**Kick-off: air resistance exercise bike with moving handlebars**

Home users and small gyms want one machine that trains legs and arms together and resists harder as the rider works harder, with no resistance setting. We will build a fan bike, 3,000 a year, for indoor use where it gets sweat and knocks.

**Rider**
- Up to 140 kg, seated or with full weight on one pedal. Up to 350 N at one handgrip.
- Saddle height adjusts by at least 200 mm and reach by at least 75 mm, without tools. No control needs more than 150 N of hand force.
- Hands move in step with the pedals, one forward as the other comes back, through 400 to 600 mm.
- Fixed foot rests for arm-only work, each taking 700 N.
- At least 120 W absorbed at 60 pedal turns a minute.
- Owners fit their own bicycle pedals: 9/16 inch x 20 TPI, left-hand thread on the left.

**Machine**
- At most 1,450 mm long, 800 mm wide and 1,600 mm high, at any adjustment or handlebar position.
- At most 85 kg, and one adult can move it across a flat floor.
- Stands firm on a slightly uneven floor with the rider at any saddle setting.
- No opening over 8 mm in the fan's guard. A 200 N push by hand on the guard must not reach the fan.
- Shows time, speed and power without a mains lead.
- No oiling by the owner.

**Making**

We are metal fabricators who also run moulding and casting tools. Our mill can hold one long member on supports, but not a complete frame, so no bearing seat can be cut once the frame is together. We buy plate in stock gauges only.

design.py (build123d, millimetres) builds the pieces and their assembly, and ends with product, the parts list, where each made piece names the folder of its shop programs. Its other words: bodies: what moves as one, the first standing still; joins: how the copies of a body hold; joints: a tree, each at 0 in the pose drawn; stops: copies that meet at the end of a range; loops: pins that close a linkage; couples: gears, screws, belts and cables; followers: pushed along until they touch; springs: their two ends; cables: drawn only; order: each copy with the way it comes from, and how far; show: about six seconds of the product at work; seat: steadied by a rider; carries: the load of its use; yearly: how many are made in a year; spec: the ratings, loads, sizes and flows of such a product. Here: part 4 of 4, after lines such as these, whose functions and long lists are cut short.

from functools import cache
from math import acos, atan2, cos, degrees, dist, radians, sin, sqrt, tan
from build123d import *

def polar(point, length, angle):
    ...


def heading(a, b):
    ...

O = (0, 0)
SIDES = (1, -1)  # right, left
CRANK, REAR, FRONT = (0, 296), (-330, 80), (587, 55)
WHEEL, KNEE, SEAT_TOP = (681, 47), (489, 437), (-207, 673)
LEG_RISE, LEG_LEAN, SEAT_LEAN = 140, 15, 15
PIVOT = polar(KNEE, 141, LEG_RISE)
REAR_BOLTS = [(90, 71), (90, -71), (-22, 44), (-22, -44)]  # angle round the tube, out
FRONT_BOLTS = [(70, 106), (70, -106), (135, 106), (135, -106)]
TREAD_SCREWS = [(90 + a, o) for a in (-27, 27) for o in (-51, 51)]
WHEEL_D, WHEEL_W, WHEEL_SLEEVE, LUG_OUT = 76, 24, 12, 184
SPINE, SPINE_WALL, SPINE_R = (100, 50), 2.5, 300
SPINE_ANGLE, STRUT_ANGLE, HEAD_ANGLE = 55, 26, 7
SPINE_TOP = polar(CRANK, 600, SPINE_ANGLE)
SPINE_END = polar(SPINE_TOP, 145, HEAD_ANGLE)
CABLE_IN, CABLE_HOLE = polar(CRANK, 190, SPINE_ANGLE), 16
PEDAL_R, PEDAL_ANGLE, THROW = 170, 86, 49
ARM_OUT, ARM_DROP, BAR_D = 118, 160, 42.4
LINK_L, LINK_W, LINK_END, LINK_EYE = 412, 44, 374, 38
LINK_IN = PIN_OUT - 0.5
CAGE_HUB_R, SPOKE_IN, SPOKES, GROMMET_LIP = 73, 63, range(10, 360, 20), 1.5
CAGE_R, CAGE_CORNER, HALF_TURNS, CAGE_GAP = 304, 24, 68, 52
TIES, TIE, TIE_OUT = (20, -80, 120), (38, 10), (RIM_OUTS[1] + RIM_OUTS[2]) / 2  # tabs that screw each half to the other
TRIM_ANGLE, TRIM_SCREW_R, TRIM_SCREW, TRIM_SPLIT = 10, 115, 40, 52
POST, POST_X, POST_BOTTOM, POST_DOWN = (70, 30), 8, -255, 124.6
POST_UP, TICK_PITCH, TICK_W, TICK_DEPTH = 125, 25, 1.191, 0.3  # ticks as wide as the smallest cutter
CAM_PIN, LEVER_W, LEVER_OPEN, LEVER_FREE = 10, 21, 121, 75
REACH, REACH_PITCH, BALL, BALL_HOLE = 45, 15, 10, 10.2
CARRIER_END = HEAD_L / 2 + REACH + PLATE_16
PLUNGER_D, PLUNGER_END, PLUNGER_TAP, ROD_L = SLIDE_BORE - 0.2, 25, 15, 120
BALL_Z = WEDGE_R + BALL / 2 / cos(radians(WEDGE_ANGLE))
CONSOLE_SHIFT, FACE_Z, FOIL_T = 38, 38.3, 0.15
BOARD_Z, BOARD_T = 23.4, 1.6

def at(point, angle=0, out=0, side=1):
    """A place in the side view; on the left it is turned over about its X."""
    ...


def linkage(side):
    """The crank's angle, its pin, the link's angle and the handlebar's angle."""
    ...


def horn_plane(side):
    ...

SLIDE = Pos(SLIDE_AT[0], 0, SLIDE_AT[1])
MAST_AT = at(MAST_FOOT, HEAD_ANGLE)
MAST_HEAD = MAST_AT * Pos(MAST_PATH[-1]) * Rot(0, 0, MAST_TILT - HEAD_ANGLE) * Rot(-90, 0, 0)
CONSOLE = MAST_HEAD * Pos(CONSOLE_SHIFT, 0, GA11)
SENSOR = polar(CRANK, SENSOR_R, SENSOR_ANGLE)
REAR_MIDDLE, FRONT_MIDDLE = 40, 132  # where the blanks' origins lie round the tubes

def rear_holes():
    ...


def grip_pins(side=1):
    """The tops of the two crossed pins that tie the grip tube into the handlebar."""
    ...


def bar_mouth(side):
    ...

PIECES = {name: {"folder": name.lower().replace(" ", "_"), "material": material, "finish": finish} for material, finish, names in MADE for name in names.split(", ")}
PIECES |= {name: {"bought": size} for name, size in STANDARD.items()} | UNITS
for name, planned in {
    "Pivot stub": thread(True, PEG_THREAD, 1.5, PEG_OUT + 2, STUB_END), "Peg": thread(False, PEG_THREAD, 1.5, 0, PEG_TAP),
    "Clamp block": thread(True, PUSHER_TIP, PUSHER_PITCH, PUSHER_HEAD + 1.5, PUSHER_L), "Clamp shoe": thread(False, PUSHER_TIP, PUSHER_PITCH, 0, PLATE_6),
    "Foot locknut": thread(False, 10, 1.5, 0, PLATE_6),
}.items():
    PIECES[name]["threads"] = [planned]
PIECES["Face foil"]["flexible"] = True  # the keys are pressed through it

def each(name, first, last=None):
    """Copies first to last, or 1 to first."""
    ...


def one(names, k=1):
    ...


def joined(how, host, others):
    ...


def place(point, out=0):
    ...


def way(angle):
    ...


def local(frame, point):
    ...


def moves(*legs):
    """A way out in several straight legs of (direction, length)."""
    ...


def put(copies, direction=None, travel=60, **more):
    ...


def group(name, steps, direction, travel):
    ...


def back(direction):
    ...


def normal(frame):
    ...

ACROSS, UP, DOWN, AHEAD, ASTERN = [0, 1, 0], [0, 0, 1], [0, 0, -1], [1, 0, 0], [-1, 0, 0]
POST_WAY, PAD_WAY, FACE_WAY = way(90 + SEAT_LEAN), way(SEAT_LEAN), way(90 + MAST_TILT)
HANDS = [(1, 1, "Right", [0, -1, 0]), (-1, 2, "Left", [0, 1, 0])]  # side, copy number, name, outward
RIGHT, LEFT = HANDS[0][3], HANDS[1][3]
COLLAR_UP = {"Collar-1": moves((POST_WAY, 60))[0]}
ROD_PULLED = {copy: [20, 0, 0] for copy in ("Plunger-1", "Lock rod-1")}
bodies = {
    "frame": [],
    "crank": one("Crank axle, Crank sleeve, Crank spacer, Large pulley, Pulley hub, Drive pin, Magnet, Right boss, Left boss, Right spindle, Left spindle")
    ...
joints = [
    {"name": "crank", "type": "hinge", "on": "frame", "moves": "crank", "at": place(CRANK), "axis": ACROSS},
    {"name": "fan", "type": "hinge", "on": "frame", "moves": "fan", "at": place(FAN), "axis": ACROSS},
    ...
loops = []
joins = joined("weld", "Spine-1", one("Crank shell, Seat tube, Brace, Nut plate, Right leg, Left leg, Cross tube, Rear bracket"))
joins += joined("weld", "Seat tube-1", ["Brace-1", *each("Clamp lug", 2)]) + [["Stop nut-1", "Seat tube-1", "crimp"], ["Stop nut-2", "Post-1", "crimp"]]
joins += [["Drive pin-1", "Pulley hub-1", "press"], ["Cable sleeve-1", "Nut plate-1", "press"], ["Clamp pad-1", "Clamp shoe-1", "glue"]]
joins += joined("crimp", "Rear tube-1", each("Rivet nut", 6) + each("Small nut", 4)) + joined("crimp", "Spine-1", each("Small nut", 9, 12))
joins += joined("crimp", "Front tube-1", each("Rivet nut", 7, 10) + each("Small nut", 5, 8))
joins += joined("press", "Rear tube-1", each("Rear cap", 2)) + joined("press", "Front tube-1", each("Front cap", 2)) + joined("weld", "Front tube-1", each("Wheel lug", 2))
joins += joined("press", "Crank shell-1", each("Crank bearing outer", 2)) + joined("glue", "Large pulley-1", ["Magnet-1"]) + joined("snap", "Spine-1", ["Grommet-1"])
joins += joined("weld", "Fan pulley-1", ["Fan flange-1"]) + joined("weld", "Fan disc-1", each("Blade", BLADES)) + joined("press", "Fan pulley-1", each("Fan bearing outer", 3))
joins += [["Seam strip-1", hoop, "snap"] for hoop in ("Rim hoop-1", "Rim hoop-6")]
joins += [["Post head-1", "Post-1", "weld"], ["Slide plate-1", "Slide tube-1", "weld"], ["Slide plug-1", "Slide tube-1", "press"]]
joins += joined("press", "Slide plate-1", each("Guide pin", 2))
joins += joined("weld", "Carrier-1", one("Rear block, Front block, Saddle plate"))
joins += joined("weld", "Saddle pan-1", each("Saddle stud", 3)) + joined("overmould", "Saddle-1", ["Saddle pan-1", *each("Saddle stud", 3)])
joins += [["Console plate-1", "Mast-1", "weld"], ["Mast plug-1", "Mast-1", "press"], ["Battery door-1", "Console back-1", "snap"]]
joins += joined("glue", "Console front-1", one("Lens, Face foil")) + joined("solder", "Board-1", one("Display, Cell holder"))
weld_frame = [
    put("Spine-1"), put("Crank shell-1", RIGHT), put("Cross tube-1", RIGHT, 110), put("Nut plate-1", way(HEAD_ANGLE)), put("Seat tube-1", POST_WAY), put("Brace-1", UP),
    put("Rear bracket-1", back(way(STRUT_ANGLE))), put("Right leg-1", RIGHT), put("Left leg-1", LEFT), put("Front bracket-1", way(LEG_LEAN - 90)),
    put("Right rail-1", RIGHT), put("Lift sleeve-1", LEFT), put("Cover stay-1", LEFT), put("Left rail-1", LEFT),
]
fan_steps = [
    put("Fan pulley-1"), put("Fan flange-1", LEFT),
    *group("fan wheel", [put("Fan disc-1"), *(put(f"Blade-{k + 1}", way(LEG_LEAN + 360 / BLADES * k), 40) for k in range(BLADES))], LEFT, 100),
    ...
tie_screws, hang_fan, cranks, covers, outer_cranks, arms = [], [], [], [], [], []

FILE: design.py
for s, k, hand, out in HANDS:
    crank_at, pin, link_at, arm_at = linkage(s)
    fork_at, inward, low, screw_way = polar(pin, LINK_L, link_at), back(out), hand.lower(), way(PEDAL_ANGLE + 180)
    leg, rail, bar, grip, boss_, spindle, pedal = (f"{hand} {n}-1" for n in ("leg", "rail", "handlebar", "grip", "boss", "spindle", "pedal"))

    def own(name, count=1):
        return each(name, count * (k - 1) + 1, count * k)

    def rings(name):
        return one(f"{name} bearing inner, {name} bearing outer", k)

    spokes, hoops = own("Cage spoke", len(SPOKES)), one("Cage hoop A, Cage hoop B, Cage hoop C, Cage hoop D", k) + own("Rim hoop", 5)[::-1]
    bodies[f"{low} link"] = one("Link, Link rib, Link eye, Circlip, Link bearing outer, Fork plate, Link cheek, Fork bolt, Fork nut, Fork bearing inner", k)
    bodies[f"{low} link"] += own("Fork screw", 3) + own("Link bush", 2)
    bodies[f"{low} arm"] = [bar, grip] + own("Grip pin", 2) + one("Grip tube, Horn, Grip collar, Arm plug, Arm plate, Arm hub, Hub bearing outer, Peg bearing outer, Fork bearing outer", k)
    bodies[f"{low} arm"] += own("Grip plug", 2) + [c for name in ("spacer", "washer", "screw") for c in own(f"Keeper {name}", 2)]
    bodies[f"{low} pedal"], bodies[f"{low} wheel"] = [pedal], own("Wheel")
    joints += [
        {"name": f"{low} link", "type": "hinge", "on": "crank", "moves": f"{low} link", "at": place(pin, s * LINK_IN), "axis": ACROSS},
        {"name": f"{low} arm", "type": "hinge", "on": "frame", "moves": f"{low} arm", "at": place(PIVOT, s * ARM_OUT), "axis": ACROSS},
        {"name": f"{low} pedal", "type": "hinge", "on": "crank", "moves": f"{low} pedal", "at": place(polar(CRANK, PEDAL_R, crank_at), s * 180), "axis": ACROSS},
        {"name": f"{low} wheel", "type": "hinge", "on": "frame", "moves": f"{low} wheel", "at": place(WHEEL, s * (LUG_OUT + WHEEL_W / 2)), "axis": ACROSS},
    ]
    loops.append({"between": [f"{low} link", f"{low} arm"], "at": place(fork_at, s * ARM_OUT), "axis": ACROSS})

    joins += joined("weld", leg, one("Axle plate, Pivot stub", k) + ["Front bracket-1"]) + joined("weld", rail, one("Front bracket, Lift sleeve, Cross tube, Cover stay"))
    joins += joined("weld", f"Teardrop-{k}", [boss_, f"Crank pin-{k}"]) + joined("clamp", f"Inner crank-{k}", ["Crank axle-1", f"Crank pin-{k}"])
    joins += joined("weld", f"Link-{k}", one("Link rib, Link eye", k)) + [[f"Link bearing outer-{k}", f"Link eye-{k}", "press"], [f"Circlip-{k}", f"Link eye-{k}", "snap"]]
    joins += joined("weld", bar, own("Arm plate")) + joined("press", bar, own("Arm plug") + own("Grip pin", 2)) + joined("press", f"Grip tube-{k}", own("Grip pin", 2))
    joins += [[f"Arm hub-{k}", f"Arm plate-{k}", "weld"], [f"Horn-{k}", f"Grip tube-{k}", "weld"], [f"Grip tube-{k}", bar, "glue"]]
    joins += joined("overmould", grip, one("Grip tube, Horn", k)) + [[plug, tube, "press"] for plug, tube in zip(own("Grip plug", 2), one("Grip tube, Horn", k))]
    joins += joined("press", f"Arm hub-{k}", one("Hub bearing outer, Peg bearing outer", k))
    joins += [[f"Fork bearing outer-{k}", f"Arm plate-{k}", "press"], [f"Peg cap-{k}", f"Peg-{k}", "press"]]
    joins += [[wire, spoke, "weld"] for wire in one("Cage hub, Cage spiral", k) for spoke in spokes]
    joins += [[hoop, spoke, "weld"] for hoop in hoops for spoke, a in zip(spokes, SPOKES) if abs(a - 180) > CAGE_GAP / 2]
    joins += [[tie, hoop, "weld"] for tie in own("Cage tie", len(TIES)) for hoop in hoops[-3:]]
    joins += joined("snap", f"Axle plate-{k}", own("Trim grommet", 2)) + joined("press", f"{hand} hub trim-1", own("Trim grommet", 2))

    weld_frame += [put(own("Clamp lug"), out), put(own("Pivot stub"), out), put(own("Axle plate"), inward, 30)]
    cage = [put(own("Cage spiral")), put(spokes, inward), *(put(hoop, out, 80) for hoop in hoops[::-1]), put(own("Cage hub"), out), put(own("Cage tie", len(TIES)), inward)]
    tie_screws += [put(f"Tie {name}-{len(TIES) * (k - 1) + n + 1}", way(LEG_LEAN + s * a), 20) for n, a in enumerate(TIES) for name in ("washer", "screw")]
    fan_steps += [put(own("Fan spacer"), out), put(own("Inner axle nut"), out), *group(f"{low} cage", cage, out, 100)]
    adjuster = [put(own("Adjuster")), put(own("Adjuster washer"), way(LEG_LEAN)), put(own("Adjuster nut"), way(LEG_LEAN))]
    hang_fan += [*group(f"{low} adjuster", adjuster, out, 40), put(own("Outer axle nut"), out),
        put(own("Cage screw", 2), out), *(put(grommet, out, 10) for grommet in own("Trim grommet", 2)), put(f"{hand} hub trim-1", out)]
    cranks += [put(own("Inner crank"), out), put(own("Crank screw", 2)[0], screw_way, 45)]
    covers += [put(each("Small nut", 7 + 2 * k, 8 + 2 * k), out, 20), put(f"{hand} cover-1", out, 120), put(own("Frame screw", 3), out)]
    link_steps = [put(own("Link")), put(own("Link rib"), out), put(own("Link eye"), out), put(rings("Link"), out), put(own("Circlip"), out)]
    outer_cranks += group(f"{low} crank", [put(own("Teardrop")), put(own("Crank pin"), inward), put(boss_, out), put(own("Trim ring"), inward),
        *group(f"{low} link", link_steps, inward, 70), *(put(washer, inward) for washer in own("Pin washer", 2))], out, 80)
    outer_cranks += [put(own("Crank screw", 2)[1], path=moves((screw_way, 41), (out, 3.5), (screw_way, 90))),
        put(own("Large trim"), path=moves((back(way(TRIM_ANGLE)), 110), (way(160), 160), (out, 80))),
        put(own("Small trim"), way(TRIM_ANGLE), 80), put(own("Ring screw", 3), out)]
    arm_frame, horn_way = at(PIVOT, arm_at), normal(at(PIVOT, arm_at) * horn_plane(s).location)
    up_bar = normal(arm_frame * bar_mouth(s).location)
    arm_steps = [
        put(own("Arm plate")), put(own("Arm hub"), inward), put(bar, way(arm_at)), put(own("Grip collar"), up_bar, 30),
        *group(f"{low} grip", [put(own("Grip tube")), put(own("Horn"), horn_way), put(grip, out)], up_bar, 100),
        *(put(copy, normal(arm_frame * p.location)) for copy, p in zip(own("Grip pin", 2), grip_pins(s))),
        put(own("Grip plug", 2)[0], out), put(own("Grip plug", 2)[1], horn_way), put(own("Arm plug"), way(arm_at - 90)),
        put(rings("Hub"), inward), put(rings("Peg"), out), put(rings("Fork"), out), *(put(own(f"Keeper {name}", 2), inward) for name in ("spacer", "washer", "screw")),
        put(own("Link bush", 2)[0], inward), put(own("Link bush", 2)[1], out),
    ]
    arms += group(f"{low} arm", arm_steps, out, 100) + [put(own(name), out) for name in ("Peg spacer", "Peg", "Peg cap", "Fork plate")]
    arms += [put(own("Link cheek"), path=moves((inward, 6), (DOWN, 80), (out, 80))), put(own("Fork screw", 3), out), put(own("Fork nut"), DOWN), put(own("Fork bolt"), out),
        put([spindle, pedal], out), put(own("Pedal lock screw"), way(crank_at), 20)]

rear_steps = [put("Rear tube-1"), *(put(f"Rivet nut-{n + 1}", way(a)) for n, (_, a, _) in enumerate(rear_holes()[:6]))]

rear_steps += [*(put(f"Small nut-{n + 1}", way(a)) for n, (a, _) in enumerate(TREAD_SCREWS)), put("Tread pad-1", UP)]
rear_steps += [put(f"Pad screw-{n + 1}", way(a)) for n, (a, _) in enumerate(TREAD_SCREWS)]
front_steps = [put("Front tube-1"), put(each("Wheel lug", 2), way(heading(FRONT, WHEEL))), *(put(f"Rivet nut-{n + 7}", way(a)) for n, (a, _) in enumerate(FRONT_BOLTS))]
front_steps += [put(each("Small nut", 5, 8), DOWN), put(each("Front pad", 2), DOWN), put(each("Pad screw", 5, 8), DOWN)]
for s, k, hand, out in HANDS:
    rear_steps += [put(f"Rear cap-{k}", out), *group(f"foot {k}", [put(f"Foot-{k}"), put(f"Foot locknut-{k}", UP)], DOWN, 40)]
    front_steps += [put(f"Front cap-{k}", out), *group(f"wheel {k}", [put(f"Wheel screw-{k}"), put(f"Wheel sleeve-{k}", back(out)), put(f"Wheel-{k}", back(out))], out, 50),
        put(f"Wheel nut-{k}", back(out), 30)]
slide_steps = [
    put("Slide tube-1"), put("Slide plate-1", AHEAD), put(each("Guide pin", 2), AHEAD), put("Lock spring-1", ASTERN, 260),
    *group("plunger", [put("Plunger-1"), put("Lock rod-1", AHEAD)], ASTERN, 280),
]

post_steps = [
    put("Post-1"), put("Post head-1", POST_WAY), put("Stop nut-2", back(PAD_WAY), 20), put("Collar-1", back(POST_WAY), 320), put("Right liner-1", path=moves((POST_WAY, -60), (RIGHT, 40))),
    put("Left liner-1", path=moves((POST_WAY, -60), (LEFT, 40))), put("Post stop screw-1", back(PAD_WAY), 20),
    {"group": "shoe", "steps": [put("Clamp shoe-1"), put("Clamp pad-1", PAD_WAY)]}, put("@shoe", back(PAD_WAY), aside=COLLAR_UP),
    *group("slide", slide_steps, AHEAD, 200),
    put("Lock ball-1", path=moves((DOWN, BALL_Z), (ASTERN, 140)), aside=ROD_PULLED), put("Slide plug-1", ASTERN),  # with the post upside down
]
saddle_steps = [
    put("Carrier-1"), put("Rear block-1", ASTERN), put("Front block-1", AHEAD), put("Saddle plate-1", UP),
    *group("seat", [put("Saddle pan-1"), put(each("Saddle stud", 3), UP), put("Saddle-1", UP)], UP, 70), put(each("Saddle nut", 3), DOWN),
]
console_steps = [
    put("Console front-1"), *group("board", [put("Board-1"), put("Display-1", FACE_WAY), put("Cell holder-1", back(FACE_WAY))], back(FACE_WAY), 40),
    put("Console back-1", back(FACE_WAY)), put(each("Case screw", 6), back(FACE_WAY)), put("Lens-1", FACE_WAY), put("Face foil-1", FACE_WAY),
    *(put(cell, back(FACE_WAY)) for cell in each("Cell", 4)), put("Battery door-1", back(FACE_WAY)),
]
order = [
    *weld_frame,
    *group("rear stabilizer", rear_steps, way(REAR_MIDDLE + 180), 80), *group("front stabilizer", front_steps, way(FRONT_MIDDLE + 180), 80),
    *(put(f"Bracket screw-{n + 1}", way(a), 25) for n, (a, _) in enumerate(REAR_BOLTS + FRONT_BOLTS)),
    *group("fan", fan_steps + tie_screws + [put("Seam strip-1", in_place="wound")], way(LEG_LEAN), 70),  # the strip is pressed on round the seam
    *hang_fan,
    put(one("Crank bearing inner, Crank bearing outer"), RIGHT), put("Crank sleeve-1", LEFT), put(one("Crank bearing inner, Crank bearing outer", 2), LEFT),
    put("Crank axle-1", RIGHT, 140), put("Crank spacer-1", LEFT),
    put("Reed sensor-1", LEFT), put("Sensor nut-1", RIGHT), put("Grommet-1", LEFT, 10), put("Cable sleeve-1", way(HEAD_ANGLE)),
    *group("pulley", [put("Large pulley-1"), put("Magnet-1", LEFT), put("Pulley hub-1", RIGHT), put("Drive pin-1", RIGHT), put(each("Pulley screw", 6), LEFT)], RIGHT, 60),
    *cranks, *covers, put(each("Cover screw", 6), LEFT, 80), *outer_cranks, *arms,
    put("Stop nut-1", back(PAD_WAY), 20), *group("post", post_steps, POST_WAY, 280), put("Tube stop screw-1", back(PAD_WAY), 25),
    put("Clamp block-1", back(PAD_WAY)),
    put("Height lever-1", back(PAD_WAY)), put(each("Cam spacer", 2), back(PAD_WAY)), put("Cam pin-1", RIGHT, aside=COLLAR_UP),
    *(put(f"Collar {name}-{k}", out) for _, k, _, out in HANDS for name in ("washer", "screw")),
    *group("saddle", saddle_steps, UP, 60), put("Slide screw-1", DOWN), put(each("Plate screw", 2), AHEAD, 25),
    *group("reach lever", [put("Reach lever-1"), put("Barrel nut-1", RIGHT)], AHEAD, 30),
    *group("mast", [put("Mast-1"), put("Console plate-1", FACE_WAY), put("Mast plug-1", way(HEAD_ANGLE - 90))], way(HEAD_ANGLE), 60),
    *(put(each(name, 2), way(HEAD_ANGLE), 70) for name in ("Mast sleeve", "Mast screw")),
    *group("console", console_steps, FACE_WAY, 40), put(each("Console screw", 4), back(FACE_WAY), 20),
]


def sensor_lead(side):
    """From the reed sensor through spine and mast to the plug under the board."""
    apart = Pos(0, side, 0)
    marks = [
        (at(SENSOR, 0, 7, -1) * Pos(0, side), (0, 0, 1)), (at(SENSOR, 0, 30, -1) * Pos(20, side), (1, 0, 0)),
        (at(CABLE_IN, 0, 42, -1) * Pos(-15, side), (1, 0, 0)), (at(CABLE_IN, 0, SPINE[1] / 2 + 2, -1) * Pos(0, side), (0, 0, -1)),
        (at(CABLE_IN, 0, 15, -1) * Pos(0, side), (0, 0, -1)),
        (apart * at(polar(CABLE_IN, 60, SPINE_ANGLE), SPINE_ANGLE), (1, 0, 0)), (apart * at(polar(SPINE_TOP, -135, SPINE_ANGLE), SPINE_ANGLE), (1, 0, 0)),
        (apart * at(polar(SPINE_END, -12, HEAD_ANGLE), HEAD_ANGLE), (1, 0, 0)), (apart * at(polar(SPINE_END, 3, HEAD_ANGLE), HEAD_ANGLE), (1, 0, 0)),
        (apart * MAST_AT * Pos(0, 45), (0, 1, 0)), (apart * MAST_AT * Pos(0, 110), (0, 1, 0)), (apart * MAST_HEAD * Pos(0, 0, -10), (0, 0, 1)),
        (apart * CONSOLE * Pos(-CONSOLE_SHIFT, 0, BOARD_Z), (0, 0, 1)),
    ]
    return [["frame", local(frame, O), list(Vector(local(frame, ahead)) - frame.position)] for frame, ahead in marks]


product = {
    "name": "Air resistance exercise bike",
    "yearly": 3000,
    "pieces": PIECES,
    "bodies": bodies,
    "joins": joins,
    "joints": joints,
    "loops": loops,
    "stops": [
        {"joint": "height lever", "at": 0, "between": ["Height lever-1", "Clamp block-1"]},
        {"joint": "height lever", "at": LEVER_OPEN, "between": ["Height lever-1", "Collar-1"]},
        {"joint": "height", "at": -POST_DOWN, "between": ["Post head-1", "Collar-1"]},
        {"joint": "height", "at": POST_UP, "between": ["Post stop screw-1", "Tube stop screw-1"]},
        {"joint": "reach lever", "at": 0, "between": ["Reach lever-1", "Lock rod-1"]},  # its heel lies flat on the slide plate first
        {"joint": "reach", "at": REACH, "between": ["Rear block-1", "Post head-1"]},
        {"joint": "reach", "at": -REACH, "between": ["Front block-1", "Post head-1"]},
    ],
    "couples": [{"follows": "fan", "drive": "crank", "between": ["Fan pulley-1", "Large pulley-1"], "belt": "Belt-1"}],
    "followers": [
        {"joint": "clamp", "between": ["Clamp block-1", "Height lever-1"], "toward": -1},  # only the pad's own rubber pushes it back, until it is slack
        {"joint": "plunger", "between": ["Reach lever-1", "Slide plate-1"], "toward": -1},
        {"joint": "ball", "between": ["Lock ball-1", "Plunger-1"], "toward": -1},
    ],
    "springs": [{"copy": "Lock spring-1", "from": ["plunger", local(SLIDE, (PLUNGER_END, 0, 0))], "to": ["saddle", local(SLIDE, (CARRIER_END, 0, 0))]}],
    "cables": [{"d": 1.4, "finish": "black rubber", "through": sensor_lead(s)} for s in SIDES],
    "order": order,
    "show": [
        {"move": {"height lever": 110}, "seconds": 0.4}, {"move": {"height": 50}, "seconds": 0.6}, {"move": {"height lever": 0}, "seconds": 0.4},
        {"move": {"crank": 1080, "right pedal": -1080, "left pedal": -1080}, "seconds": 4.5, "steady": True},
    ],
    "carries": [{"on": ["Saddle-1"], "newtons": 1600}],
    "seat": "Saddle-1",
    "spec": {
        "size": [1240, 720, 1440], "grams": 79300, "volts": 6,
        "work": [{"drive": "height lever", "by": "hand", "out": "clamp", "travel": 2, "newtons": 5000}],
        "loads": [
            {"on": "Right pedal-1", "newtons": 1600, "way": DOWN}, {"on": "Right grip-1", "newtons": 400, "way": AHEAD}, {"on": "Peg-1", "newtons": 800, "way": DOWN},
            {"joint": "crank", "newton_metres": 270},
        ],
    },
}
